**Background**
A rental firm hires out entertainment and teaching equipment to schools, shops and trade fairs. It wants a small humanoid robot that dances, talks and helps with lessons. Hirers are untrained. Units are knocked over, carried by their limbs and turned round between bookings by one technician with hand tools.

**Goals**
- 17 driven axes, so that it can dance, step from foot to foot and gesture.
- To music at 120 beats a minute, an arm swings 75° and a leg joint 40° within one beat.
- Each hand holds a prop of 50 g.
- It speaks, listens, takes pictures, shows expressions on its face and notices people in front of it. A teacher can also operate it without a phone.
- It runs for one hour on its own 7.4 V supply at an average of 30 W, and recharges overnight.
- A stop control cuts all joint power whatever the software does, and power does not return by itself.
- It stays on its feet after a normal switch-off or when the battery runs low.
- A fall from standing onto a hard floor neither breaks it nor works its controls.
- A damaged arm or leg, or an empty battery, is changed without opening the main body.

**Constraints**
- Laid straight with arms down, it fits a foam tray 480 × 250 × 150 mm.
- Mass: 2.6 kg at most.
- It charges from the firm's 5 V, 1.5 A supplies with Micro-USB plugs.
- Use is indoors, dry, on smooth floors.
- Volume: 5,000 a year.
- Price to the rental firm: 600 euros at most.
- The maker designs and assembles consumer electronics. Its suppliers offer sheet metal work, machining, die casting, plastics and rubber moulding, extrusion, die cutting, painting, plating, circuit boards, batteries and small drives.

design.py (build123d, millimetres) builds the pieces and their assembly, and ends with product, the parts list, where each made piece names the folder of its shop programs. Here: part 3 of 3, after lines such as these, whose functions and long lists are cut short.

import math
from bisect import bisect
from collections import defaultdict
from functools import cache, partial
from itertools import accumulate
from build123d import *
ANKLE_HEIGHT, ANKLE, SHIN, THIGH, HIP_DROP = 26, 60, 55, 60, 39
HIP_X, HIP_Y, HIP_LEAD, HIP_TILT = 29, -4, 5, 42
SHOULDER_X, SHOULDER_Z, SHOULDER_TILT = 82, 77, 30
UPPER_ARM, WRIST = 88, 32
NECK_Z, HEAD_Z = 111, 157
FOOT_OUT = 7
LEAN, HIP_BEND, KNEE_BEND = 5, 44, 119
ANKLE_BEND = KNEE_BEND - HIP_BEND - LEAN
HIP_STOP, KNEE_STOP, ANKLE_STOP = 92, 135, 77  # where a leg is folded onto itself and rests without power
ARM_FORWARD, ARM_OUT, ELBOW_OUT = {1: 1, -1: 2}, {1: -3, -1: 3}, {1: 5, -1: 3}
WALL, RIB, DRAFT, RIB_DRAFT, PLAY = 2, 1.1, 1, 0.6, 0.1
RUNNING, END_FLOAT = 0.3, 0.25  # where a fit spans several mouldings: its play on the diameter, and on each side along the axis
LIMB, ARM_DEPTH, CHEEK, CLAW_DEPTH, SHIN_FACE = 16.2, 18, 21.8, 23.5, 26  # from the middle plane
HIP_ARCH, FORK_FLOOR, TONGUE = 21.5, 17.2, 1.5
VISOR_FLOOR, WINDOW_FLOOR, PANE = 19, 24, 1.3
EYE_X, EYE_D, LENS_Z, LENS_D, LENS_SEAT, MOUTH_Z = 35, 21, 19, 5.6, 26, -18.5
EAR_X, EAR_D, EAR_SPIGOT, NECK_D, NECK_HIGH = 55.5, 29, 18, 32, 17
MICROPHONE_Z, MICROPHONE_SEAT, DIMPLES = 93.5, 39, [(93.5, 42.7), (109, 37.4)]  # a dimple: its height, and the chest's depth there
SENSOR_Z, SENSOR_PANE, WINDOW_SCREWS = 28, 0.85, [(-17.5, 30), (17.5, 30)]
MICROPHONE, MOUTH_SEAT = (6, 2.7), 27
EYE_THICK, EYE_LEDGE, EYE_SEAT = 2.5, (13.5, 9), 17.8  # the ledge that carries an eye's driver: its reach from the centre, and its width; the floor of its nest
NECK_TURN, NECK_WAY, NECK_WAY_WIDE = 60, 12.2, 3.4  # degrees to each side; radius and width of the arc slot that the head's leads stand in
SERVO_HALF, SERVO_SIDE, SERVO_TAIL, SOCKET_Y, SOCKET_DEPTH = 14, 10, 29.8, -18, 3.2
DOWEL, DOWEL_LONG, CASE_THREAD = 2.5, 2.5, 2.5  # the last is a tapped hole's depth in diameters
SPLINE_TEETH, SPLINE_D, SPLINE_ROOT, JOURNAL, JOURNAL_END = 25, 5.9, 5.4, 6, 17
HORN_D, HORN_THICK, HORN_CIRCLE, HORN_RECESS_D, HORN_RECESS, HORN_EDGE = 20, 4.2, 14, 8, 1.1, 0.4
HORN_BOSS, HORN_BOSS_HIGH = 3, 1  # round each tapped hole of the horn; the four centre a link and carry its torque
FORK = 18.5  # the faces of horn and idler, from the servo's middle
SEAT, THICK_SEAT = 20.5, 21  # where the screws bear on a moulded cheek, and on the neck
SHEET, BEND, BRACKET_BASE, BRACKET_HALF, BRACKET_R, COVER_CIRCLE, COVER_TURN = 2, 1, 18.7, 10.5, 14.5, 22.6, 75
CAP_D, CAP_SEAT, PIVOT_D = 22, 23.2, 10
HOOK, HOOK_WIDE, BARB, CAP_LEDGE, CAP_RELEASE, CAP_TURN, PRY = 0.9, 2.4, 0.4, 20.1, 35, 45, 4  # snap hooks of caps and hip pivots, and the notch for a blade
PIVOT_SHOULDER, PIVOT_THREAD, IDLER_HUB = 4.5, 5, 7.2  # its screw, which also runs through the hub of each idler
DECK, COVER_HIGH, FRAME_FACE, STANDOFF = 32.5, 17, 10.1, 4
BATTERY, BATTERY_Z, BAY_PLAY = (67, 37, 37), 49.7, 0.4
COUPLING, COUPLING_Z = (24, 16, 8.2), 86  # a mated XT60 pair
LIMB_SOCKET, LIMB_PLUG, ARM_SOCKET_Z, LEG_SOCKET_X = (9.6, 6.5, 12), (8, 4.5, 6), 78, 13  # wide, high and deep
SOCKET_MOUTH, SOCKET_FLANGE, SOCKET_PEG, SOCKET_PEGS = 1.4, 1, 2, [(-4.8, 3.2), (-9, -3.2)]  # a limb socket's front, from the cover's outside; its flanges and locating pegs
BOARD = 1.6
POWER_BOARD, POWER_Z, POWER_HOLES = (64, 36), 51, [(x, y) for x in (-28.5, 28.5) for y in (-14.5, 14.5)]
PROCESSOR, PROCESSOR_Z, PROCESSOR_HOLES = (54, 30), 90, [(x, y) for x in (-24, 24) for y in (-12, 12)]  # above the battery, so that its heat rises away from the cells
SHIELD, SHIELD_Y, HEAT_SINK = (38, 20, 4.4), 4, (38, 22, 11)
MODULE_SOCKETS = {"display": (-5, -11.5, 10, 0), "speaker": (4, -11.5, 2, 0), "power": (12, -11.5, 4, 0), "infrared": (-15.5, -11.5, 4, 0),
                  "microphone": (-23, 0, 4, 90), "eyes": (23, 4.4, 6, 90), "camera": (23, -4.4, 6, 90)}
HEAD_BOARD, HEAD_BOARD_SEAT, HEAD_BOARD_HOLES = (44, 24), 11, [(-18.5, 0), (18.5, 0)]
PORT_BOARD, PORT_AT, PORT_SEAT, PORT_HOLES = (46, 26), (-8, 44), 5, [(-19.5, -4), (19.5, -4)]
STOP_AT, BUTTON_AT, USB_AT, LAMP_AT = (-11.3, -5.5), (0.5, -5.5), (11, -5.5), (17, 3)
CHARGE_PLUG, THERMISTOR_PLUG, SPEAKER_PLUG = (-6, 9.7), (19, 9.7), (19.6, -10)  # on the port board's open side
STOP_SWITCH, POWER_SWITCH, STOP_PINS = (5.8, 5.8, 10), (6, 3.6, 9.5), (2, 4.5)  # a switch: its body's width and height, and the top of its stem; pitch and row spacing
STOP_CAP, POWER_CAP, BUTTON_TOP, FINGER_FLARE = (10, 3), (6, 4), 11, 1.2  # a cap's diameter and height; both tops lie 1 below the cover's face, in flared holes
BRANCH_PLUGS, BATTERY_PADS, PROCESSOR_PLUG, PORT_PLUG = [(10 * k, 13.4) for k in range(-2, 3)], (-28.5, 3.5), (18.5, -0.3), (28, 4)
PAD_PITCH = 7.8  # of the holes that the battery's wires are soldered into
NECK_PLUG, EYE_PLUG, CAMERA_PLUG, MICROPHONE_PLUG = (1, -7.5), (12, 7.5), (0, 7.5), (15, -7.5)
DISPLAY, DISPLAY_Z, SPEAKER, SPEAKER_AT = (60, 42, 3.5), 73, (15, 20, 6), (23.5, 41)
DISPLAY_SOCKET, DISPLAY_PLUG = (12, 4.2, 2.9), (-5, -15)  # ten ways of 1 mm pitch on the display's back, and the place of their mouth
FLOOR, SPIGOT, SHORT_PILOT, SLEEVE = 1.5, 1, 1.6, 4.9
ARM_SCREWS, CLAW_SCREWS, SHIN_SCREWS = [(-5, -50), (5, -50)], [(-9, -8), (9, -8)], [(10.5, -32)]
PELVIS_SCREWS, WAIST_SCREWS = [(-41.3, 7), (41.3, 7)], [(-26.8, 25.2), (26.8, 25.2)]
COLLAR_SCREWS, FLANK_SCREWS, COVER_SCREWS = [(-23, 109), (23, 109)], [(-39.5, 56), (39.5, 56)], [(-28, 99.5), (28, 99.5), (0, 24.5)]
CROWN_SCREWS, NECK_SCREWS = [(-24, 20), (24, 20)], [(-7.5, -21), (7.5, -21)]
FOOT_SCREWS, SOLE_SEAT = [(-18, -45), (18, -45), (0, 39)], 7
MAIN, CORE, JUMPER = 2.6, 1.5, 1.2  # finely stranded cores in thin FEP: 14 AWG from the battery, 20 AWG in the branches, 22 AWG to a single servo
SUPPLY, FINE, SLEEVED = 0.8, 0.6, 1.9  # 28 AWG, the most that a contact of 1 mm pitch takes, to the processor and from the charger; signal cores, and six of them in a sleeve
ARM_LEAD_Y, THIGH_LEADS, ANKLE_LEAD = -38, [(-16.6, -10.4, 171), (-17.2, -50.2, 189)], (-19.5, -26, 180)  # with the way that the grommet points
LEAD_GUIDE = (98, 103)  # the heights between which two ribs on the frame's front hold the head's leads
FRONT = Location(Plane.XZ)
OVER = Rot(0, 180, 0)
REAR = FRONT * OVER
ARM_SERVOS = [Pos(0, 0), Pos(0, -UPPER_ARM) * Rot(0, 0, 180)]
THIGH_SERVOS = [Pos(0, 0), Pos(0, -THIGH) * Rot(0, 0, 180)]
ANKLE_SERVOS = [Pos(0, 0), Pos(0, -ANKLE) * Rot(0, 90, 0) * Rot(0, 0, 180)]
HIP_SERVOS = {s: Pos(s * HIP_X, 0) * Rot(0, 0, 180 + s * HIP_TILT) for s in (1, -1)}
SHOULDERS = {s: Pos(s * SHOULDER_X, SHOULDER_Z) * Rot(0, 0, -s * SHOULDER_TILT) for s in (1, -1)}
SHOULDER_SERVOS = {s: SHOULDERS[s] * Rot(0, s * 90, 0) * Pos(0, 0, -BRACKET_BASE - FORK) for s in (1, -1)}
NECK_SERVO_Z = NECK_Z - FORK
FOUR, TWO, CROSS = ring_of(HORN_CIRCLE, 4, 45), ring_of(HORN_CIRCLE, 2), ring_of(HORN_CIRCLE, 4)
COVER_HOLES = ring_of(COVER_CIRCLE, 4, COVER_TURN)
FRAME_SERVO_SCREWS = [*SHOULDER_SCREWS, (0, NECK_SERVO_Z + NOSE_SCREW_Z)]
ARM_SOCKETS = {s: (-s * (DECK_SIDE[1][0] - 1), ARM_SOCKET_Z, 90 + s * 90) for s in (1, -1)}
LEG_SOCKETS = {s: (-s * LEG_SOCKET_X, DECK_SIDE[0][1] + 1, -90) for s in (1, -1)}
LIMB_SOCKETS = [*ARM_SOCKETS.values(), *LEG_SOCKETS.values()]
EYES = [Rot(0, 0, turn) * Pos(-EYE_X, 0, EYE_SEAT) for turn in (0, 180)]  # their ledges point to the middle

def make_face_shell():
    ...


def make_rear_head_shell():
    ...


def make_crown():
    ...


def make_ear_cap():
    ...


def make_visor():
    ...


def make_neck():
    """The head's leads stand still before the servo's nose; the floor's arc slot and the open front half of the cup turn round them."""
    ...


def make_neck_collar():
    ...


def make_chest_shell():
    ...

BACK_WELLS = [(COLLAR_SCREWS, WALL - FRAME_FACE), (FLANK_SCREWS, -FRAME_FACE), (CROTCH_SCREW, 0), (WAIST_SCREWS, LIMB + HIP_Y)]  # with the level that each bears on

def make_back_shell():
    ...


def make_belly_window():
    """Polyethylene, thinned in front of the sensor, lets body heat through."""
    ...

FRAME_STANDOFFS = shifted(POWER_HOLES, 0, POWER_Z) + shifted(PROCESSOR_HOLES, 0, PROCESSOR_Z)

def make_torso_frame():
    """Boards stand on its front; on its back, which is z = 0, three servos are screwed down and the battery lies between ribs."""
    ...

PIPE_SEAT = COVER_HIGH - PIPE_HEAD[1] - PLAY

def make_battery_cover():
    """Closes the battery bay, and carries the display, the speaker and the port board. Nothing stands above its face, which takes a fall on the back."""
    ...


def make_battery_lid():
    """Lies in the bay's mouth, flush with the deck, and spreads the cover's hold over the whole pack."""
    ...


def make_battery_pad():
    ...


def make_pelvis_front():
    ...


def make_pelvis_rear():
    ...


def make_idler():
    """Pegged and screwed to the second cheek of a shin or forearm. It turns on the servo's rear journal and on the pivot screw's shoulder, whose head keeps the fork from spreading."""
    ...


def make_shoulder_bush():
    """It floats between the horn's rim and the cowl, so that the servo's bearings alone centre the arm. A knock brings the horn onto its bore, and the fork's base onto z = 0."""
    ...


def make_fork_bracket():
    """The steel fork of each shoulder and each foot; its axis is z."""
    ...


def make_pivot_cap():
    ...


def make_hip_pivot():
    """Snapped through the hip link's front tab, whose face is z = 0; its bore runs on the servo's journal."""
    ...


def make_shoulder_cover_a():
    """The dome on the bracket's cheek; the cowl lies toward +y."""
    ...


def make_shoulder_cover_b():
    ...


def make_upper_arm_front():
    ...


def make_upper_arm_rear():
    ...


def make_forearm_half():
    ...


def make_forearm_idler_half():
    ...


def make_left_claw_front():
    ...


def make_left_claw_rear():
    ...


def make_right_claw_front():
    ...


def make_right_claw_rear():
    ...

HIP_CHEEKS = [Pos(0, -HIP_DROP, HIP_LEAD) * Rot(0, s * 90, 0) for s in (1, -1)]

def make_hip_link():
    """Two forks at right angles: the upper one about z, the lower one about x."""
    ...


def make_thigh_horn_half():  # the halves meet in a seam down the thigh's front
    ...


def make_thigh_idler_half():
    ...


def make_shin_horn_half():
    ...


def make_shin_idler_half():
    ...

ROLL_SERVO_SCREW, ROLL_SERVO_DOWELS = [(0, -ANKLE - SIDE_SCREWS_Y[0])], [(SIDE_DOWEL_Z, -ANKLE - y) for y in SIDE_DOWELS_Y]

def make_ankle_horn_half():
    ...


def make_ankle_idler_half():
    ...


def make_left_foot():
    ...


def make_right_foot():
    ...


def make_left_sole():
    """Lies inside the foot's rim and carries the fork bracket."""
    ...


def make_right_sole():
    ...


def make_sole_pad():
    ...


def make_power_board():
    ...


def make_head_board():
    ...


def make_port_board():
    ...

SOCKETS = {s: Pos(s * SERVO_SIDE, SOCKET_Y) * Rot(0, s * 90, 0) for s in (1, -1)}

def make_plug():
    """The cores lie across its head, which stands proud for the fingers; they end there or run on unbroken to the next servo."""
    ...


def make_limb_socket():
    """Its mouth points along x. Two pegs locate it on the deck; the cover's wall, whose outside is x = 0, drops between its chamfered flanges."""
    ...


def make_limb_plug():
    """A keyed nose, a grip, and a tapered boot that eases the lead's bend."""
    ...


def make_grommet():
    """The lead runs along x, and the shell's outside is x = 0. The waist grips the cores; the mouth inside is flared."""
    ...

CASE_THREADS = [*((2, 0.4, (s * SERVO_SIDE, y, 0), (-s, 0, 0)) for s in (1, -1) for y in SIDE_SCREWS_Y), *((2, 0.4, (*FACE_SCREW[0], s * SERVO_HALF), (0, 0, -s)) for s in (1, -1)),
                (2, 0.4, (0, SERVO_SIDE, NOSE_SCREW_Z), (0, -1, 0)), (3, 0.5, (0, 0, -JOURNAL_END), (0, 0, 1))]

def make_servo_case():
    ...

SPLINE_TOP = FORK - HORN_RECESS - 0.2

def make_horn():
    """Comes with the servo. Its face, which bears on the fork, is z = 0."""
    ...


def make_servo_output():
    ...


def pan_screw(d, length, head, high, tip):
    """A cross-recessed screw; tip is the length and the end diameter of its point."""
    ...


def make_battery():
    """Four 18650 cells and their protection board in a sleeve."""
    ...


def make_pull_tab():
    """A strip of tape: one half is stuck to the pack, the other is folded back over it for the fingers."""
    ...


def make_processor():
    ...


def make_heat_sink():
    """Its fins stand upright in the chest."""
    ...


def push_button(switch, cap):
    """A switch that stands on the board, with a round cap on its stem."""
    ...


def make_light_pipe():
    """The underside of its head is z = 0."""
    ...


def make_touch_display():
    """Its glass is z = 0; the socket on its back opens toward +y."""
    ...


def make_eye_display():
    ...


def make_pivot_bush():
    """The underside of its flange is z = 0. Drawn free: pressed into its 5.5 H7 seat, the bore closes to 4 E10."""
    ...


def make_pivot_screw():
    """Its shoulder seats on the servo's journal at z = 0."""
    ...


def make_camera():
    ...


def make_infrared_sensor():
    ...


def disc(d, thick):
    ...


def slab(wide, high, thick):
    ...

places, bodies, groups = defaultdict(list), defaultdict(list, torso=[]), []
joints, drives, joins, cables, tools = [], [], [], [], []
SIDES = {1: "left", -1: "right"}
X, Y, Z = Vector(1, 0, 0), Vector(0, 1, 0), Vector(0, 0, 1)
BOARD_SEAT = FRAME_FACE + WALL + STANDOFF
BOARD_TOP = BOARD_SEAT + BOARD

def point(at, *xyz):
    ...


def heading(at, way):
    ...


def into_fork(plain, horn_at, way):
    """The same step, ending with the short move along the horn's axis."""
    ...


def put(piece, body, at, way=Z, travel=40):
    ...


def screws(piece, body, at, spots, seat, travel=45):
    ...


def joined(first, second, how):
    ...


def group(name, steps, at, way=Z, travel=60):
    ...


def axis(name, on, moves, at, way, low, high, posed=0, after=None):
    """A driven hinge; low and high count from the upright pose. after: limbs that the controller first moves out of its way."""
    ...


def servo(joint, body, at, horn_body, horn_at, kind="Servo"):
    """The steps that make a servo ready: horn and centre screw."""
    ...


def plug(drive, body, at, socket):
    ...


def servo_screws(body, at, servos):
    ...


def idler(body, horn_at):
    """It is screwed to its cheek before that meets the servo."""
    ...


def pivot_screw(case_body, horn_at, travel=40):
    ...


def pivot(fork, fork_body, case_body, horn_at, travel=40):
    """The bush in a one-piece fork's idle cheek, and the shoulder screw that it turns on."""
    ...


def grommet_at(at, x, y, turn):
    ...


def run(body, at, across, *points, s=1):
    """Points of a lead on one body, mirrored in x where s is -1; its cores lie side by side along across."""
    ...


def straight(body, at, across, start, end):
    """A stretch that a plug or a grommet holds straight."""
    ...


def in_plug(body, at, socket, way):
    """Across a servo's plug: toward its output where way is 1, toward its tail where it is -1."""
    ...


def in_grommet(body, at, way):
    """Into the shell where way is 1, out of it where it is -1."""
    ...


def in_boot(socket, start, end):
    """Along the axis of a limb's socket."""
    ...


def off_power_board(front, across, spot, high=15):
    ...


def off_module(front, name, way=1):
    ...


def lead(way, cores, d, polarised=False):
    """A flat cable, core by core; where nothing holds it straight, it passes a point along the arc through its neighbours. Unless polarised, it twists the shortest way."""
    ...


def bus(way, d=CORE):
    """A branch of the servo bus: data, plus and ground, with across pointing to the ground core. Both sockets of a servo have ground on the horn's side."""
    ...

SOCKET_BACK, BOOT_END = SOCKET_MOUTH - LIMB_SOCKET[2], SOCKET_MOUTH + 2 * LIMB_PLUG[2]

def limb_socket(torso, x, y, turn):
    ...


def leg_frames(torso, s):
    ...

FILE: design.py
def leg(torso, s, side):
    hip, thigh, shin, ankle, roll = leg_frames(torso, s)
    HIP_, THIGH_, SHIN_, ANKLE_, FOOT_ = (f"{side} {link}" for link in ("hip", "thigh", "shin", "ankle", "foot"))
    pitch, instep = hip * HIP_CHEEKS[1] * Rot(0, 0, 45), shin * Pos(0, -SHIN)
    foot, knee_case, roll_case = Pos(s * (HIP_X + FOOT_OUT), 0, 0), thigh * THIGH_SERVOS[1], ankle * ANKLE_SERVOS[1]
    (upper, lower), heel = (grommet_at(thigh, *way) for way in THIGH_LEADS), grommet_at(ankle, *ANKLE_LEAD)
    axis(f"{side} hip roll", "torso", HIP_, hip, Z * s, -10, 45, after={**both(shoulder_roll=70), f"{SIDES[-s]} hip roll": 15})
    axis(f"{side} hip pitch", HIP_, THIGH_, thigh, Z, -30, HIP_STOP, HIP_BEND)
    axis(f"{side} knee", THIGH_, SHIN_, shin, -Z, 0, KNEE_STOP, KNEE_BEND)
    axis(f"{side} ankle pitch", SHIN_, ANKLE_, ankle, Z, -50, ANKLE_STOP, ANKLE_BEND)
    axis(f"{side} ankle roll", ANKLE_, FOOT_, roll, Z * s, -20, 20, after={f"{side} shoulder roll": 70, f"{side} hip roll": 25})

    pitch_drive, roll_drive = servo(f"{side} ankle pitch", ANKLE_, ankle, SHIN_, instep), servo(f"{side} ankle roll", ANKLE_, roll_case, FOOT_, roll)
    fixings = [[servo_screws(ANKLE_, at, ANKLE_SERVOS[:1]), screws("Bracket screw", ANKLE_, at, ROLL_SERVO_SCREW, SERVO_SIDE + FLOOR)] for at in (ankle, ankle * OVER)]
    block = [put("Ankle horn half", ANKLE_, ankle),
             group(f"{side} ankle pitch servo", [*pitch_drive, *(plug(pitch_drive, ANKLE_, ankle, socket) for socket in SOCKETS)], ankle, -Z),
             group(f"{side} ankle roll servo", [*roll_drive, plug(roll_drive, ANKLE_, roll_case, -1)], ankle, -Z),
             *fixings[0], put("Grommet", ANKLE_, heel, -Z), put("Ankle idler half", ANKLE_, ankle * OVER), *fixings[1]]
    sole, fork = put(f"{side.title()} sole", FOOT_, foot), put("Fork bracket", FOOT_, roll, Y)
    shoe = [sole, fork, screws("Short screw", FOOT_, roll * Rot(-90, 0, 0), CROSS[1::2], SHEET - BRACKET_BASE),
            into_fork(group(f"{side} ankle block", block, foot), roll, -Z), screws("Bracket screw", FOOT_, roll, CROSS, FORK + SHEET, 8), *pivot(fork, FOOT_, ANKLE_, roll, 15),
            put(f"{side.title()} foot", FOOT_, foot, Z, 110), screws("Body screw", FOOT_, foot * OVER, FOOT_SCREWS, WALL - SOLE_SEAT),
            joined(sole, put("Sole pad", FOOT_, foot, -Z), "glue")]

    hip_drive, knee_drive = servo(f"{side} hip pitch", THIGH_, thigh, HIP_, pitch), servo(f"{side} knee", THIGH_, knee_case, SHIN_, shin, "Knee servo")
    plates = [put("Shin horn half", SHIN_, shin), put("Shin idler half", SHIN_, shin * OVER)]
    plugs = [{"put": pressed["put"], "path": [pressed["from"] * (SOCKET_DEPTH + PLAY), heading(thigh, -Z * 40)]} for pressed in (plug(hip_drive, THIGH_, thigh, -1), plug(knee_drive, THIGH_, knee_case, 1))]
    link = put("Hip link", HIP_, hip, Y, 50)
    steps = [put("Thigh horn half", THIGH_, thigh), group(f"{side} hip pitch servo", hip_drive, thigh, -Z), group(f"{side} knee servo", knee_drive, thigh, -Z), servo_screws(THIGH_, thigh, THIGH_SERVOS),
             plates[0], screws("Horn screw", SHIN_, shin, CROSS, SEAT), group(f"{side} foot and ankle", shoe, shin, -Z, 80), screws("Horn screw", SHIN_, instep, CROSS, SEAT),
             *plugs, *(put("Grommet", THIGH_, at, -Z) for at in (upper, lower)), put("Thigh idler half", THIGH_, thigh * OVER), servo_screws(THIGH_, thigh * OVER, THIGH_SERVOS),
             group(f"{side} idle shin plate", [plates[1], *idler(SHIN_, shin), *idler(SHIN_, instep)], shin, -Z),
             screws("Shell screw", SHIN_, shin * OVER, [(-x, y) for x, y in SHIN_SCREWS], SPIGOT + FLOOR), pivot_screw(THIGH_, shin), pivot_screw(ANKLE_, instep),
             *(joined(plate, put("Pivot cap", SHIN_, at * Rot(0, 0, CAP_TURN) * turn * Pos(0, 0, CAP_SEAT)), "snap") for plate, turn in zip(plates, (Pos(), OVER)) for at in (shin, instep)),
             into_fork(link, pitch, Z), screws("Wide screw", HIP_, pitch, CROSS, SEAT), *pivot(link, HIP_, THIGH_, pitch)]

    bus(in_boot(limb_socket(torso, *LEG_SOCKETS[s]), BOOT_END, BOOT_END + 2) + run(HIP_, hip, -X, (-14, -20, -50), (-7, -45, -58), (-1.5, -60, -44), s=s)
        + in_grommet(THIGH_, upper, 1) + run(THIGH_, thigh, Z, (-12.4, -12.3, 0)) + in_plug(THIGH_, thigh, -1, -1) + in_plug(THIGH_, knee_case, 1, 1) + run(THIGH_, thigh, Z, (-12.5, -48, 0)) + in_grommet(THIGH_, lower, -1)
        + run(SHIN_, shin, Z, (-7, -38, 0), (-28, -47.5, 0)) + run(ANKLE_, ankle, Z, (-38, 14, 0), (-39, -14, 0))
        + in_grommet(ANKLE_, heel, 1) + run(ANKLE_, ankle, Z, (-14, -25, 0), (-12.2, -23.4, 0)) + in_plug(ANKLE_, ankle, -1, 1))
    bus(in_plug(ANKLE_, ankle, 1, -1) + run(ANKLE_, ankle, X, (13, -28, -5.5), (11.5, -30, -10.5)) + in_plug(ANKLE_, roll_case, -1, 1), d=JUMPER)
    return [into_fork(group(f"{side} leg", steps, hip, -Y), hip, -Z), screws("Wide screw", HIP_, hip * OVER, FOUR, CHEEK), joined(link, put("Hip pivot", HIP_, hip * Pos(0, 0, CHEEK)), "snap")]


def yoke_frame(torso, s):
    return torso * FRONT * SHOULDERS[s] * Rot(-ARM_FORWARD[s], 0, 0)


def bracket_frame(torso, s):
    return yoke_frame(torso, s) * Rot(0, 0, -90 * s) * Rot(0, 90 - 90 * s, 0)


def shoulder(torso, s, side):
    """The pitch servo with its bush and fork bracket, ready to lay into the frame."""
    case, horn = torso * FRONT * SHOULDER_SERVOS[s], yoke_frame(torso, s) * Rot(0, s * 90, 0) * Pos(0, 0, -BRACKET_BASE - FORK)
    yoke = f"{side} shoulder"
    axis(f"{side} shoulder pitch", "torso", yoke, yoke_frame(torso, s), -X, -110, 110, ARM_FORWARD[s])
    drive = servo(f"{side} shoulder pitch", "torso", case, yoke, horn)
    return group(f"{side} shoulder drive", [*drive, plug(drive, "torso", case, s), put("Shoulder bush", "torso", case * Pos(0, 0, FORK - END_FLOAT) * OVER, -Z),
                 put("Fork bracket", yoke, bracket_frame(torso, s), Y), screws("Bracket screw", yoke, horn, CROSS, FORK + SHEET)], torso, Y)


def arm(torso, s, side):
    YOKE_, UPPER_, FORE_ = (f"{side} {link}" for link in ("shoulder", "upper arm", "forearm"))
    bracket = bracket_frame(torso, s)
    upper = yoke_frame(torso, s) * Rot(0, 0, s * (SHOULDER_TILT + ARM_OUT[s]))
    fore = upper * Pos(0, -UPPER_ARM) * Rot(0, 0, s * ELBOW_OUT[s])
    claw, horn, elbow_case = fore * Pos(0, -WRIST), yoke_frame(torso, s), upper * ARM_SERVOS[1]
    grommet = upper * Location(Plane((0, ARM_LEAD_Y, -JOURNAL_END), -Z, -Y))
    fork = {"put": [name for name in bodies[YOKE_] if name.startswith("Fork bracket")]}
    axis(f"{side} shoulder roll", YOKE_, UPPER_, upper, Z * s, -3, 150, ARM_OUT[s])
    axis(f"{side} elbow", UPPER_, FORE_, fore, Z * s, -80, 80, ELBOW_OUT[s], {f"{side} shoulder roll": 70})
    roll_drive, elbow_drive = servo(f"{side} shoulder roll", UPPER_, upper, YOKE_, horn), servo(f"{side} elbow", UPPER_, elbow_case, FORE_, fore)
    limb = [put("Upper arm rear", UPPER_, upper * OVER), put("Grommet", UPPER_, grommet, X),
            group(f"{side} shoulder roll servo", [*roll_drive, *(plug(roll_drive, UPPER_, upper, socket) for socket in SOCKETS)], upper),
            group(f"{side} elbow servo", [*elbow_drive, plug(elbow_drive, UPPER_, elbow_case, -1)], upper), servo_screws(UPPER_, upper * OVER, ARM_SERVOS),
            put("Upper arm front", UPPER_, upper), screws("Shell screw", UPPER_, upper * OVER, ARM_SCREWS, SPIGOT + FLOOR),
            put("Forearm half", FORE_, fore), screws("Horn screw", FORE_, fore, TWO, SEAT),
            group(f"{side} idle forearm half", [put("Forearm idler half", FORE_, fore * OVER), *idler(FORE_, fore)], fore, -Z), pivot_screw(UPPER_, fore),
            put(f"{side.title()} claw front", FORE_, claw), put(f"{side.title()} claw rear", FORE_, claw * OVER), screws("Shell screw", FORE_, claw * OVER, CLAW_SCREWS, TONGUE + FLOOR)]
    tools.append({"on": f"{side.title()} claw front-1", "at": point(claw, 0, -47, 0), "payload_kg": 0.05})

    bus(in_boot(limb_socket(torso, *ARM_SOCKETS[s]), BOOT_END, BOOT_END + 2) + run("torso", torso * FRONT, -Y * s, (64.5, 86, -40), s=s) + run(UPPER_, upper, -X, (-2, 15, -48), (8, -1, -54), (4, -30, -54), (0, -43, -37), s=s)
        + in_grommet(UPPER_, grommet, 1) + run(UPPER_, upper, -Y, (-3, -38.5, -6)) + run(UPPER_, upper, Z, (-11, -30.5, -0.5)) + in_plug(UPPER_, upper, -1, 1))
    bus(in_plug(UPPER_, upper, 1, -1) + in_plug(UPPER_, elbow_case, -1, 1), d=JUMPER)
    return [into_fork(group(f"{side} arm", limb, bracket, Y), horn, -Z), screws("Bracket screw", YOKE_, horn, CROSS, FORK + SHEET), *pivot(fork, YOKE_, UPPER_, horn),
            put("Shoulder cover A", YOKE_, bracket * Rot(0, 0, 180)), screws("Bracket screw", YOKE_, bracket, COVER_HOLES, FORK + 5),
            put("Shoulder cover B", YOKE_, bracket * OVER * Rot(0, 0, 180)), screws("Bracket screw", YOKE_, bracket * OVER, [(-x, y) for x, y in COVER_HOLES], FORK + 5)]


def head(torso, neck):
    at = torso * Pos(0, 0, HEAD_Z)
    front, back = at * FRONT, at * REAR
    face, board = put("Face shell", "head", front), HEAD_BOARD_SEAT - BOARD
    stuck = [put("Camera", "head", front * Pos(0, LENS_Z, LENS_SEAT), -Z), put("Microphone", "head", front * Pos(0, MOUTH_Z, MOUTH_SEAT) * OVER),
             *(put("Eye display", "head", front * eye) for eye in EYES), put("Visor", "head", front),
             *(put("Ear cap", "head", at * Rot(0, s * 90, 0) * Pos(0, 0, EAR_X), Y) for s in SIDES)]
    steps = [face, *(joined(face, piece, "glue") for piece in stuck), put("Head board", "head", back * Pos(0, 0, -HEAD_BOARD_SEAT)), screws("Short screw", "head", back, HEAD_BOARD_HOLES, -board),
             joined(face, put("Crown", "head", at, Y), "press")]
    joined(face, neck, "press")
    for s in SIDES:
        x, y = EYE_PLUG
        lead(run("head", front, X, (x, y, board), (x + 0.5, y, 3), s=s) + run("head", front, Y, (23, 4, -3), (34, 0, 6), (EYE_X, 0, EYE_SEAT), s=s), 6, FINE)
    lead(run("head", front, X, (*CAMERA_PLUG, board), (*CAMERA_PLUG, 5), (0, 13, 0), (0, LENS_Z - 0.5, 7), (0, LENS_Z, LENS_SEAT - 4)), 4, FINE)
    lead(run("head", front, X, (*MICROPHONE_PLUG, board), (*MICROPHONE_PLUG, 4), (15, -11, 0), (15, -15, 4.5), (10, -15, 14), (0, MOUTH_Z, MOUTH_SEAT - 5), (0, MOUTH_Z, MOUTH_SEAT - MICROPHONE[1]), s=-1), 4, FINE)
    return [group("face", steps, front), put("Rear head shell", "head", back), screws("Body screw", "head", back, CROWN_SCREWS + NECK_SCREWS, 1 + SPIGOT + FLOOR)]


def servo_branches(torso, neck_case):
    """From the power board to the torso's five servos, and to the sockets of the four limbs."""
    front, pelvis = torso * FRONT, torso * Pos(0, HIP_Y, 0) * FRONT
    inside = partial(run, "torso", front)
    by_neck = {1: inside(-Z, (20, 80.5, -5), (22, 88, -14.5)), -1: inside(Z, (-16, 75.5, 1.5), (-16, 88, -5.5)) + in_plug("torso", neck_case, 1, -1) + inside(Y, (-20.5, 94, -28))}
    to_socket = {1: (-Y, -Y), -1: (-X, (Y - X).normalized())}  # the right branch makes half a turn, so that all four limb sockets are wired alike
    for s in SIDES:
        bus(off_power_board(front, -X, BRANCH_PLUGS[2 + 2 * s]) + inside(-X, (17, 69, 39.5), (12.5, 78.5, 35), (11.5, 73.5, 16), s=s) + by_neck[s] + inside(-Z, (34, 96, -18.5), (42.5, 91.5, -14), s=s)
            + in_plug("torso", front * SHOULDER_SERVOS[s], s, -1) + inside(to_socket[s][0], (31, 71.5, -14.5), s=s) + inside(to_socket[s][1], (17, 76.5, -28), s=s)
            + in_boot(limb_socket(torso, *ARM_SOCKETS[s]), SOCKET_BACK - 1, SOCKET_BACK))
        bus(off_power_board(front, -X, BRANCH_PLUGS[2 + s]) + inside(-X, (9.5, 57.5, 40.5), (8.5, 51, 37.5), (5.5, 48, 22.5), (5.5, 28.5, 19.5), (4, 29, -2), (7.5, 25, -17.5), (13, 30, -30.5), (13, 27.5, -34.5), s=s)
            + in_boot(limb_socket(torso, *LEG_SOCKETS[s]), SOCKET_BACK - PLAY, SOCKET_BACK))
        bus(off_power_board(front, -X, BRANCH_PLUGS[2]) + inside(-X, (3, 58, 40), (0.5, 50, 38.5), (1.5, 46.5, 21), (1.5, 32, 19.5), s=s) + inside(Y, (1, 28.5, 6.5), s=s)
            + straight("torso", pelvis, -Z, (s, 23, 0), (s, 18, 0)) + run("torso", pelvis, -Z, (1.5, 12.5, 0.5), s=s) + in_plug("torso", pelvis * HIP_SERVOS[s] * OVER, -s, 1), d=JUMPER)


def torso_leads(front):
    inside = partial(run, "torso", front)
    deck, coupling, pack = front * OVER * Pos(0, 0, DECK), -DECK - COUPLING[2] / 2, BATTERY_Z + BATTERY[1] / 2
    ceiling, mouths = COVER_HIGH - WALL - DISPLAY[2], PORT_SEAT - BOARD - DISPLAY_SOCKET[2] / 2

    def fold(x, y, z):
        """Out of the deck, up over the coupling, and down the display's back into a socket on the cover's open side."""
        at, over, under = deck * Pos(x, 0), COUPLING[2] + SUPPLY, ceiling - FINE
        return (straight("torso", at, X, (0, 72, -2), (0, 72, 5)) + straight("torso", at, X, (0, 76, over), (0, 92.5, over))
                + straight("torso", at, X, (0, 99.2, 4.7), (0, 99.3, 4.7)) + run("torso", at, X, (0, 102, 6.3), (0, 102, 9.3)) + straight("torso", at, X, (0, 99.3, under), (0, 69, under))
                + straight("torso", at, X, (0, y + 2, z), (0, y, z)))

    def port(spot, beside=0.0):
        return fold(PORT_AT[0] + spot[0] + beside, PORT_AT[1] + PORT_BOARD[1] / 2, mouths)

    def in_coupling(start, end):
        return straight("torso", front, Y, (start, COUPLING_Z, coupling), (end, COUPLING_Z, coupling))

    # Power board to the coupling under the cover, coupling to battery, and the battery's thermistor to the charger
    lead(off_power_board(front, Y * PAD_PITCH / MAIN, BATTERY_PADS, 2) + inside(Y, (-29, 56.5, 29)) + inside(X, (-22.5, 68.5, 35.5), (-17, 74.5, 29), (-17, 72, 11.5), (-22.5, 72, -4.5)) + inside(Y, (-25, 83.5, -27))
         + in_coupling(-COUPLING[0] / 2 - PLAY, -COUPLING[0] / 2), 2, MAIN)
    lead(in_coupling(COUPLING[0] / 2, COUPLING[0] / 2 + PLAY) + inside(Y, (23.5, 86.5, -29)) + inside(X, (23, 78, -12)) + straight("torso", front, X, (20, pack + PLAY, -10), (20, pack, -10)), 2, MAIN)
    lead(straight("torso", front, X, (-14, pack, -12), (-14, pack + 1, -12)) + inside(X, (-13.5, 72.5, -16)) + port(THERMISTOR_PLUG), 2, FINE)
    # Power board to processor module
    lead(off_power_board(front, X, PROCESSOR_PLUG, 8) + inside(X, (16, 62, 36.5), (10.5, 66.5, 41)) + off_module(front, "power", -1), 4, SUPPLY)
    # Processor module to head board: two sleeves of six cores. The frame's guide holds them in the neck's arc slot; above it they lean onto the axis, and only twist as the head turns.
    gap, held = BOARD_SEAT - STANDOFF / 2, FRAME_FACE + WALL + SLEEVED / 2 + PLAY
    for name, low, k in (("eyes", 89.5, 1), ("camera", 87.5, -1)):
        x, y = k * SLEEVED / 2, PROCESSOR_Z + MODULE_SOCKETS[name][1]
        lead(off_module(front, name) + inside(Y, (25.5, y, 29), (30, y, 30.5), (34, y, 29), (37, y - k, 21.5)) + straight("torso", front, Y, (28.5, low + k, gap), (28, low + k, gap))
             + straight("torso", front, Y, (10, low, gap), (9.5, low, gap)) + straight("torso", front, X, (x, LEAD_GUIDE[0], held), (x, LEAD_GUIDE[1], held)) + inside(X, (x, NECK_Z + 1, NECK_WAY + PLAY))
             + straight("head", front, X, (x, 130, 3), (x, 132, 3)) + run("head", front, X, (14, 146.5 - k, 2), (20.5 - k, 149 - k / 2, -8), (9, 149.5, k - 18.5))
             + straight("head", front * Pos(x - NECK_PLUG[0], HEAD_Z + NECK_PLUG[1]), X, (0, 0, -8.5), (0, 0, HEAD_BOARD_SEAT - BOARD)), 1, SLEEVED)
    # Touch display, and port board with speaker: their folds, like the thermistor's, let the cover stand open at its top edge while it is plugged in or the pack is changed
    lead(off_module(front, "display") + inside(X, (-1.5, 72.5, 30.5), (-5.5, 71.5, 22.5), (-5, 72, 11)) + fold(-DISPLAY_PLUG[0], DISPLAY_Z + DISPLAY_PLUG[1], ceiling - DISPLAY_SOCKET[2] / 2), 10, FINE)
    lead(off_power_board(front, Y, PORT_PLUG, 8) + inside(X, (26, 64, 32), (18, 72, 24), (18, 72, 10), (15, 72, -10)) + port(CHARGE_PLUG, -1), 5, SUPPLY)
    lead(off_module(front, "speaker") + inside(X, (3, 73, 27.5), (1.5, 71.5, 22.5), (2, 72, 11)) + port(CHARGE_PLUG, 2.5), 2, FINE)
    speaker, edge = deck * Pos(0, PORT_AT[1] + SPEAKER_PLUG[1]), PORT_AT[0] + PORT_BOARD[0] / 2
    lead(straight("torso", speaker * Pos(SPEAKER_AT[0], 0, COVER_HIGH - WALL - SPEAKER[2]), Y, (0, 0, 0), (0, 0, -1)) + straight("torso", speaker, Y, (edge + 2, 0, mouths), (edge, 0, mouths)), 2, FINE)
    # Microphone and infrared sensor: each has a loop, and is plugged in while the chest is still 60 mm away
    lead(straight("torso", front * Pos(0, MICROPHONE_Z, MICROPHONE_SEAT - MICROPHONE[1]), Y, (0, 0, 0), (0, 0, -1)) + inside(Y, (-7.5, 94.5, 32), (-19, 96, 36.5), (-33, 97, 24)) + inside(Z, (-38, 87, 20), (-32, 78, 24))
         + inside(Y, (-26, 85, 30)) + off_module(front, "microphone", -1), 4, FINE)
    lead(straight("torso", front * Pos(0, SENSOR_Z, WINDOW_FLOOR), Y, (0, 0, 0), (0, 0, -PLAY)) + inside(Y, (-2.5, 28.5, 20.5), (-13.5, 36, 21)) + inside(X, (-29, 43.5, 21), (-34, 60, 25), (-36, 76, 26))
         + inside(Y, (-28, 84, 33), (-18, 80, 32)) + off_module(front, "infrared", -1), 4, FINE)


def robot():
    """The main line of assembly."""
    sole = leg_frames(Rot(-LEAN, 0, 0), 1)[-1].position
    torso = Pos(0, -sole.Y, ANKLE_HEIGHT - sole.Z) * Rot(-LEAN, 0, 0)
    front, back, pelvis = torso * FRONT, torso * REAR, torso * Pos(0, HIP_Y, 0) * FRONT

    steps = [put("Pelvis rear", "torso", pelvis * OVER)]
    for s, side in SIDES.items():
        case = pelvis * HIP_SERVOS[s] * OVER
        drive = servo(f"{side} hip roll", "torso", case, f"{side} hip", pelvis * Pos(s * HIP_X, 0) * OVER * Rot(0, 0, 45), "Knee servo")
        steps.append(group(f"{side} hip roll servo", [*drive, plug(drive, "torso", case, -s)], pelvis))
    steps += [servo_screws("torso", pelvis * OVER, HIP_SERVOS.values()), put("Pelvis front", "torso", pelvis), screws("Shell screw", "torso", pelvis * OVER, PELVIS_SCREWS, SPIGOT + FLOOR)]
    for s, side in SIDES.items():
        steps += leg(torso, s, side)

    spine = torso * Pos(0, 0, NECK_SERVO_Z)
    axis("neck", "torso", "head", spine, Z, -NECK_TURN, NECK_TURN)
    neck_case, neck = spine * Rot(0, 0, 180), put("Neck", "head", spine * Pos(0, 0, FORK))
    drive = servo("neck", "torso", neck_case, "head", spine * Rot(0, 0, 45))
    neck_drive = [*drive, plug(drive, "torso", neck_case, 1), neck, screws("Horn screw", "head", spine, FOUR, THICK_SEAT), put("Neck collar", "torso", torso)]
    plate, module = put("Torso frame", "torso", back * Pos(0, 0, -FRAME_FACE)), put("Processor module", "torso", front * Pos(0, PROCESSOR_Z, BOARD_SEAT))
    frame = [plate, group("neck drive", neck_drive, torso, Y), *(shoulder(torso, s, side) for s, side in SIDES.items()), screws("Horn screw", "torso", front, FRAME_SERVO_SCREWS, FRAME_FACE + WALL),
             put("Power board", "torso", front * Pos(0, POWER_Z, BOARD_SEAT)), module, screws("Short screw", "torso", front, FRAME_STANDOFFS, BOARD_TOP),
             joined(module, put("Heat sink", "torso", front * Pos(0, PROCESSOR_Z + SHIELD_Y, BOARD_SEAT + SHIELD[2])), "glue")]
    chest, shell = put("Chest shell", "torso", front), put("Back shell", "torso", back, Z, 60)
    joined(shell, plate, "press")
    stuck = [put("Microphone", "torso", front * Pos(0, MICROPHONE_Z, MICROPHONE_SEAT) * OVER), put("Infrared sensor", "torso", front * Pos(0, SENSOR_Z, WINDOW_FLOOR))]
    window = [put("Belly window", "torso", front), screws("Short screw", "torso", back, WINDOW_SCREWS, FLOOR - WINDOW_FLOOR)]
    mouths = [limb_socket(torso, *spot) for spot in LIMB_SOCKETS]
    sockets = [joined(shell, put("Limb socket", "torso", at), "glue") for at in mouths]
    *closing, (waist, waist_start) = BACK_WELLS
    steps += [shell, screws("Waist screw", "torso", back, waist, waist_start + FLOOR, 60), group("frame", frame, front), *sockets,
              joined(shell, put("Battery coupling", "torso", back * Pos(0, COUPLING_Z, DECK)), "glue"),
              group("chest", [chest, *(joined(chest, piece, "glue") for piece in stuck), *window], front),  # until now every socket of both boards lies open to the front
              *(screws("Body screw", "torso", back, spots, start + FLOOR, 60) for spots, start in closing)]

    deck, bay = back * Pos(0, 0, DECK), back * Pos(0, BATTERY_Z, -FRAME_FACE)
    pack, lid = put("Battery", "torso", bay), put("Battery lid", "torso", deck * Pos(0, BATTERY_Z, -WALL))
    cover, port = put("Battery cover", "torso", deck), deck * Pos(*PORT_AT, PORT_SEAT - BOARD)
    stuck = [put(piece, "torso", deck * Pos(*spot, COVER_HIGH - WALL) * OVER) for piece, spot in (("Touch display", (0, DISPLAY_Z)), ("Speaker", SPEAKER_AT))]
    board = put("Port board", "torso", port)
    buttons = [joined(board, put(piece, "torso", port * Pos(*spot, BOARD)), "solder") for piece, spot in (("Stop button", STOP_AT), ("Power button", BUTTON_AT))]
    ports, pipe = group("ports", [board, *buttons], port, -Z), joined(cover, put("Light pipe", "torso", deck * Pos(*PORT_AT) * Pos(*LAMP_AT, PIPE_SEAT)), "press")
    steps += [group("pack", [pack, joined(pack, put("Pull tab", "torso", bay * Pos(0, 0, BATTERY[2])), "glue")], back),
              group("lid", [lid, joined(lid, put("Battery pad", "torso", deck * Pos(0, BATTERY_Z, -WALL) * OVER), "glue")], back),
              group("cover", [cover, *(joined(cover, piece, "glue") for piece in stuck), pipe, ports, screws("Short screw", "torso", port * OVER, PORT_HOLES, 0)], deck),
              screws("Short screw", "torso", deck, COVER_SCREWS, SPIGOT + FLOOR)]

    servo_branches(torso, neck_case)
    torso_leads(front)
    for s, side in SIDES.items():
        steps += arm(torso, s, side)
    steps += [joined(socket, put("Limb plug", "torso", at * Pos(SOCKET_MOUTH, 0, LIMB_SOCKET[1] / 2), X, 15), "press") for socket, at in zip(sockets, mouths)]
    return steps + head(torso, neck)


def made(names, material="PC-ABS", finish="#c4c6cc paint"):
    return {name: {"folder": name.lower().replace(" ", "_"), "material": material, "finish": finish} for name in names.split(", ")}


def bought(name, finish, grams, **more):
    return {"bought": name, "finish": finish, "grams": grams, **more}


def thread(male, d, pitch, start, end):
    return {"male": male, "d": d, "pitch": pitch, "from": start, "to": end}


def both(**moves):
    return {f"{side} {joint.replace('_', ' ')}": angle for side in ("left", "right") for joint, angle in moves.items()}


# Angles of hip, knee and ankle from upright, and of the sway that brings the weight over one foot
STANDING, LIFTED, KICKING, PARKED, SWAY = (22, 50, 28), (45, 90, 45), (50, 50, 0), (HIP_STOP, KNEE_STOP, ANKLE_STOP), 8


def bent(sides, hip, knee, ankle):
    return {f"{side} {joint}": angle for side in sides for joint, angle in (("hip pitch", hip - HIP_BEND), ("knee", knee - KNEE_BEND), ("ankle pitch", ankle - ANKLE_BEND))}


def dance_step(s, seconds):
    """Sways over the foot of side s, with that arm out as a counterweight; the other foot is lifted straight up, kicks, and is set straight down."""
    stand, free = SIDES[s], SIDES[-s]
    sway = {f"{stand} hip roll": -SWAY, f"{stand} ankle roll": SWAY, f"{free} hip roll": SWAY, f"{free} ankle roll": -SWAY, "neck": s * 40,
            f"{stand} shoulder roll": 85, f"{free} shoulder roll": 25, **both(shoulder_pitch=0, elbow=0)}
    wave = {f"{stand} shoulder roll": 105, f"{stand} elbow": 45, f"{free} shoulder pitch": 50, f"{free} elbow": -45}
    return [(sway, seconds), (bent([free], *LIFTED), 0.4), ({**bent([free], *KICKING), **wave}, 0.4), (bent([free], *LIFTED), 0.4), (bent([free], *STANDING), 0.5)]


def dance():
    """It rises from the crouch, steps to each side, and parks on its stops, leaning forward, as it does before it switches off."""
    rise = {**bent(SIDES.values(), *STANDING), **both(shoulder_roll=25)}
    centre = {**both(hip_roll=0, ankle_roll=0, shoulder_roll=10, shoulder_pitch=0, elbow=0), "neck": 0}
    park = {**bent(SIDES.values(), *PARKED), **both(shoulder_pitch=35)}
    return [{"move": move, "seconds": seconds} for move, seconds in ((rise, 0.8), *dance_step(1, 0.7), *dance_step(-1, 1), (centre, 0.6), (park, 1))]


if __name__ == "__main__":
    order = robot()

    def copies(name, piece):
        return [at * piece for at in places[name]]

    assembly = Compound(children=[
        *copies("Face shell", make_face_shell()),  # Face shell
        *copies("Rear head shell", make_rear_head_shell()),  # Rear head shell
        *copies("Crown", make_crown()),  # Crown
        *copies("Ear cap", make_ear_cap()),  # Ear cap
        *copies("Visor", make_visor()),  # Visor
        *copies("Neck", make_neck()),  # Neck
        *copies("Head board", make_head_board()),  # Head board
        *copies("Camera", make_camera()),  # Camera
        *copies("Chest shell", make_chest_shell()),  # Chest shell
        *copies("Back shell", make_back_shell()),  # Back shell
        *copies("Belly window", make_belly_window()),  # Belly window
        *copies("Neck collar", make_neck_collar()),  # Neck collar
        *copies("Torso frame", make_torso_frame()),  # Torso frame
        *copies("Battery cover", make_battery_cover()),  # Battery cover
        *copies("Battery lid", make_battery_lid()),  # Battery lid
        *copies("Battery pad", make_battery_pad()),  # Battery pad
        *copies("Power board", make_power_board()),  # Power board
        *copies("Port board", make_port_board()),  # Port board
        *copies("Pelvis front", make_pelvis_front()),  # Pelvis front
        *copies("Pelvis rear", make_pelvis_rear()),  # Pelvis rear
        *copies("Shoulder bush", make_shoulder_bush()),  # Shoulder bush
        *copies("Fork bracket", make_fork_bracket()),  # Fork bracket
        *copies("Shoulder cover A", make_shoulder_cover_a()),  # Shoulder cover A
        *copies("Shoulder cover B", make_shoulder_cover_b()),  # Shoulder cover B
        *copies("Upper arm front", make_upper_arm_front()),  # Upper arm front
        *copies("Upper arm rear", make_upper_arm_rear()),  # Upper arm rear
        *copies("Forearm half", make_forearm_half()),  # Forearm half
        *copies("Forearm idler half", make_forearm_idler_half()),  # Forearm idler half
        *copies("Left claw front", make_left_claw_front()),  # Left claw front
        *copies("Left claw rear", make_left_claw_rear()),  # Left claw rear
        *copies("Right claw front", make_right_claw_front()),  # Right claw front
        *copies("Right claw rear", make_right_claw_rear()),  # Right claw rear
        *copies("Hip link", make_hip_link()),  # Hip link
        *copies("Hip pivot", make_hip_pivot()),  # Hip pivot
        *copies("Thigh horn half", make_thigh_horn_half()),  # Thigh horn half
        *copies("Thigh idler half", make_thigh_idler_half()),  # Thigh idler half
        *copies("Shin horn half", make_shin_horn_half()),  # Shin horn half
        *copies("Shin idler half", make_shin_idler_half()),  # Shin idler half
        *copies("Pivot cap", make_pivot_cap()),  # Pivot cap
        *copies("Ankle horn half", make_ankle_horn_half()),  # Ankle horn half
        *copies("Ankle idler half", make_ankle_idler_half()),  # Ankle idler half
        *copies("Left foot", make_left_foot()),  # Left foot
        *copies("Right foot", make_right_foot()),  # Right foot
        *copies("Left sole", make_left_sole()),  # Left sole
        *copies("Right sole", make_right_sole()),  # Right sole

        *copies("Sole pad", make_sole_pad()),  # Sole pad
        *copies("Idler", make_idler()),  # Idler
        *copies("Servo case", make_servo_case()),  # Servo case
        *copies("Servo output", make_servo_output()),  # Servo output
        *copies("Knee servo case", make_servo_case()),  # Knee servo case
        *copies("Knee servo output", make_servo_output()),  # Knee servo output
        *copies("Horn", make_horn()),  # Horn
        *copies("Pivot bush", make_pivot_bush()),  # Pivot bush
        *copies("Plug", make_plug()),  # Plug
        *copies("Limb socket", make_limb_socket()),  # Limb socket
        *copies("Limb plug", make_limb_plug()),  # Limb plug
        *copies("Grommet", make_grommet()),  # Grommet
        *copies("Stop button", push_button(STOP_SWITCH, STOP_CAP)),  # Stop button
        *copies("Power button", push_button(POWER_SWITCH, POWER_CAP)),  # Power button
        *copies("Light pipe", make_light_pipe()),  # Light pipe
        *copies("Heat sink", make_heat_sink()),  # Heat sink
        *copies("Pull tab", make_pull_tab()),  # Pull tab
        *copies("Battery", make_battery()),  # Battery
        *copies("Infrared sensor", make_infrared_sensor()),  # Infrared sensor
        *copies("Processor module", make_processor()),  # Processor module
        *copies("Battery coupling", slab(*COUPLING)),  # Battery coupling
        *copies("Touch display", make_touch_display()),  # Touch display
        *copies("Speaker", slab(*SPEAKER)),  # Speaker
        *copies("Eye display", make_eye_display()),  # Eye display
        *copies("Microphone", disc(*MICROPHONE)),  # Microphone
        *copies("Centre screw", pan_screw(3, 6, 7.5, 1, (0.3, 2.4))),  # Centre screw
        *copies("Pivot screw", make_pivot_screw()),  # Pivot screw
        *copies("Horn screw", pan_screw(2, 6, 4, 1.6, (0.25, 1.5))),  # Horn screw
        *copies("Bracket screw", pan_screw(2, 5, 4, 0.6, (0.25, 1.5))),  # Bracket screw
        *copies("Wide screw", pan_screw(2, 6, 5, 0.8, (0.25, 1.5))),  # Wide screw
        *copies("Short screw", pan_screw(2, 6, 4, 1.5, (0.3, 1.4))),  # Short screw
        *copies("Shell screw", pan_screw(2.2, 9.5, 4.2, 1.8, (1.8, 0.4))),  # Shell screw
        *copies("Body screw", pan_screw(2.9, 13, 5.5, 2.4, (2.3, 0.6))),  # Body screw
        *copies("Waist screw", pan_screw(2.9, 25, 5.5, 2.4, (2.3, 0.6))),  # Waist screw
    ])

    SERVOS = {"Servo": "serial bus servo 7.4 V, 1.5 N m and 1.6 A at stall, metal gears 280:1, magnetic encoder",
              "Knee servo": "serial bus servo 7.4 V, 2.2 N m and 1.6 A at stall, metal gears 420:1, magnetic encoder"}
    TAPPED = [thread(False, d, pitch, mouth, Vector(mouth) + Vector(way) * d * CASE_THREAD) for d, pitch, mouth, way in CASE_THREADS]
    product = {
        "name": "Small humanoid robot",
        "yearly": 5000,
        "pieces": {
            **made("Face shell, Rear head shell, Crown, Ear cap, Neck, Chest shell, Back shell, Battery cover, Pelvis front, Pelvis rear"),
            **made("Shoulder cover A, Shoulder cover B, Upper arm front, Upper arm rear, Forearm half, Forearm idler half, Left claw front, Left claw rear, Right claw front, Right claw rear"),
            **made("Hip link, Thigh horn half, Thigh idler half, Shin horn half, Shin idler half, Pivot cap, Ankle horn half, Ankle idler half, Left foot, Right foot"),
            **made("Left sole, Right sole, Battery lid", finish="grey plastic"),
            **made("Visor", "PC", "black plastic"),  # smoked, so that the lit eyes show through
            **made("Belly window", "HDPE", "black plastic"),  # a grade whose pigment passes infrared
            **made("Torso frame", "PA6-GF30", "black plastic"),
            **made("Idler, Shoulder bush", "acetal (POM)", "black plastic"),
            **made("Neck collar, Hip pivot", "acetal (POM)", "#c4c6cc plastic"),
            **made("Sole pad", "rubber", "black rubber"),
            **made("Battery pad", "foam", "black rubber"),
            **made("Power board, Head board, Port board", "FR4", "green plastic"),
            "Fork bracket": {"folder": "fork_bracket", "material": "steel DC01", "finish": "zinc steel"},
            **{f"{kind} case": bought(name, "black plastic", 52, threads=TAPPED) for kind, name in SERVOS.items()},
            **{f"{kind} output": bought(name, "steel", 2.5, threads=[thread(False, 3, 0.5, [0, 0, SPLINE_TOP], [0, 0, SPLINE_TOP - 7])]) for kind, name in SERVOS.items()},
            "Horn": bought("aluminium disc horn 25T, 20 mm, four M2 bosses on 14 mm", "aluminium", 3, material="aluminium 7075-T6", threads=[thread(False, 2, 0.4, [x, y, HORN_BOSS_HIGH], [x, y, -HORN_THICK]) for x, y in CROSS]),
            "Pivot bush": bought("flanged polymer plain bearing 4 x 5.5 x 3", "grey plastic", 0.1, material="acetal (POM)"),
            "Plug": bought("keyed 3-way feed-through insulation displacement plug, RAST 2.5, 4 A", "white plastic", 0.2, material="PA6"),
            "Limb socket": bought("keyed 3-way panel socket with two locating pegs, 2.5 mm pitch, 8 A on 20 AWG", "black plastic", 0.8, material="PA6"),
            "Limb plug": bought("keyed 3-way plug with moulded boot, 2.5 mm pitch, 8 A on 20 AWG", "black plastic", 0.8, material="PA6"),
            "Grommet": bought("split grommet for flat cable, for a hole 8.4 x 5.6 in a 2 mm wall", "black rubber", 0.2, material="rubber"),
            "Stop button": bought("latching push switch 5.8 x 5.8 x 10 with red cap, 2 mm travel, two changeover contacts 30 V 0.1 A, six pins on 2 x 4.5", "red plastic", 0.8),
            "Power button": bought("tactile switch 6 x 6 x 9.5 with round cap, one make contact 12 V 0.05 A", "black plastic", 0.5),
            "Light pipe": bought("press-in light pipe 3 x 10 with crush ribs and a flat head", "clear", 0.1, material="PC"),
            "Heat sink": bought("extruded aluminium heat sink 38 x 22 x 11 with thermal tape", "aluminium", 9, material="aluminium 6063-T6"),
            "Pull tab": bought("self-adhesive polyester pull tab 15 x 80", "white plastic", 0.3, material="PET"),
            "Battery": bought("Li-ion pack 2S2P of high-drain 18650 cells, 7.4 V 5000 mAh, 35 A, with protection board and thermistor", "blue plastic", 195),
            "Battery coupling": bought("XT60 connector pair, 30 A", "yellow plastic", 7),
            "Processor module": bought("quad-core processor module 7.4 V 3 W, with 4G, Wi-Fi, Bluetooth, antennas and audio amplifier", "green plastic", 16),
            "Touch display": bought("2.4 inch TFT touch display 320 x 240, 3.3 V 0.3 W", "black plastic", 16),
            "Eye display": bought("round 0.7 inch TFT display, 3.3 V 0.1 W", "#18a8e8 plastic", 2),
            "Camera": bought("8 megapixel camera module, 3.3 V 0.2 W", "black plastic", 1),
            "Speaker": bought("boxed speaker 8 ohm 1 W", "black plastic", 4),
            "Microphone": bought("digital MEMS microphone in a rubber boot 6 x 2.7, 3.3 V", "black plastic", 0.3),
            "Infrared sensor": bought("passive infrared sensor module with two remote-control emitters, 3.3 V 0.2 W", "black plastic", 3),
            "Centre screw": bought("wafer head screw M3x6 with nylon locking patch", "zinc steel", 0.7, threads=[thread(True, 3, 0.5, [0, 0, 0], [0, 0, -6])]),
            "Horn screw": {"bought": "ISO7045 M2x6"},  # with a nylon locking patch, since liquid lockers crack PC-ABS
            "Bracket screw": bought("wafer head screw M2x5 with nylon locking patch", "zinc steel", 0.17, threads=[thread(True, 2, 0.4, [0, 0, 0], [0, 0, -5])]),
            "Wide screw": bought("wafer head screw M2x6 with a 5 mm head and nylon locking patch", "zinc steel", 0.22, threads=[thread(True, 2, 0.4, [0, 0, 0], [0, 0, -6])]),
            "Pivot screw": bought("low head shoulder screw M3x5, shoulder 4 x 4.5, with nylon locking patch", "steel", 1, threads=[thread(True, 3, 0.5, [0, 0, 0], [0, 0, -PIVOT_THREAD])]),
            "Short screw": bought("thread-forming screw for plastics 2x6, blunt", "zinc steel", 0.18, threads=[thread(True, 2, -0.9, [0, 0, 0], [0, 0, -6])]),
            "Shell screw": {"bought": "TAPPING 2.2x9.5"},
            "Body screw": {"bought": "TAPPING 2.9x13"},
            "Waist screw": {"bought": "TAPPING 2.9x25"},
        },
        "bodies": bodies,
        "joins": joins,  # glue is acrylic tape on flat backs and a bead of adhesive on visor and ears; on a plug, press is its friction lock
        "joints": joints,
        "drives": drives,
        "tools": tools,
        "balances": True,  # it walks, by stored poses that keep its weight over a foot; it has no balance sensor
        # Rails, all on the power board:
        #   VBAT    7.4 V, 30 A   from the pack through the coupling, J1 and fuse F1
        #   VSERVO  7.4 V, 30 A   from VBAT through Q1 and Q4; their gate drive passes the controller's switch Q2, the restart latch's Q7 and the stop button's break contact
        #   VLOGIC  7.4 V, 1.5 A  from the pack through its own fuse F7 and Q3, which the power button closes and the controller holds;
        #                         it feeds the processor module (J7, 0.75 A with all behind it), U1 and the voltage divider
        #   +3V3    3.3 V, 0.1 A  from U1, for the controller; the head board has its own regulator for eyes, camera and microphone
        #   CHARGE  8.4 V, 0.8 A  from the port board's charger through J8 and fuse F8 to the pack, ahead of both switches
        # The stop button also clears the restart latch U3, which only the power button sets. The controller reads both, drops Q2, and waits for a start command.
        # On a press of the power button while it runs, at 6.6 V, or when the charger is plugged in, the robot parks and lets go of Q3.
        # Each servo holds its own driver and encoder, and takes 1.6 A at stall: 27.2 A for all. Five fused three-wire branches feed them:
        #   J2 neck and right arm (6.4 A), J6 left arm (4.8 A), J3 right leg and J5 left leg (6.4 A each), fused at 7 A; J4 both hip rolls (3.2 A), fused at 4 A.
        # A branch runs unbroken across its plugs, so that no plug carries more than two servos.
        # Buttons and charger, with its red and green lamp: the port board's J2 to J8, pins 1 to 5 straight through. Eyes, camera and head microphone: head board, then the neck lead to the processor module.
        # Touch display, chest microphone and infrared sensor: one lead each to the processor module. Speaker: through the port board and its plug to the module.
        "cables": cables,  # each limb is closed with its lead in it, and is plugged into its socket on the back when it is on the robot
        "order": groups + order,
        "show": dance(),
        "spec": {"grams": 2200, "volts": 7.4, "watts": 30, "run_hours": 1},
    }
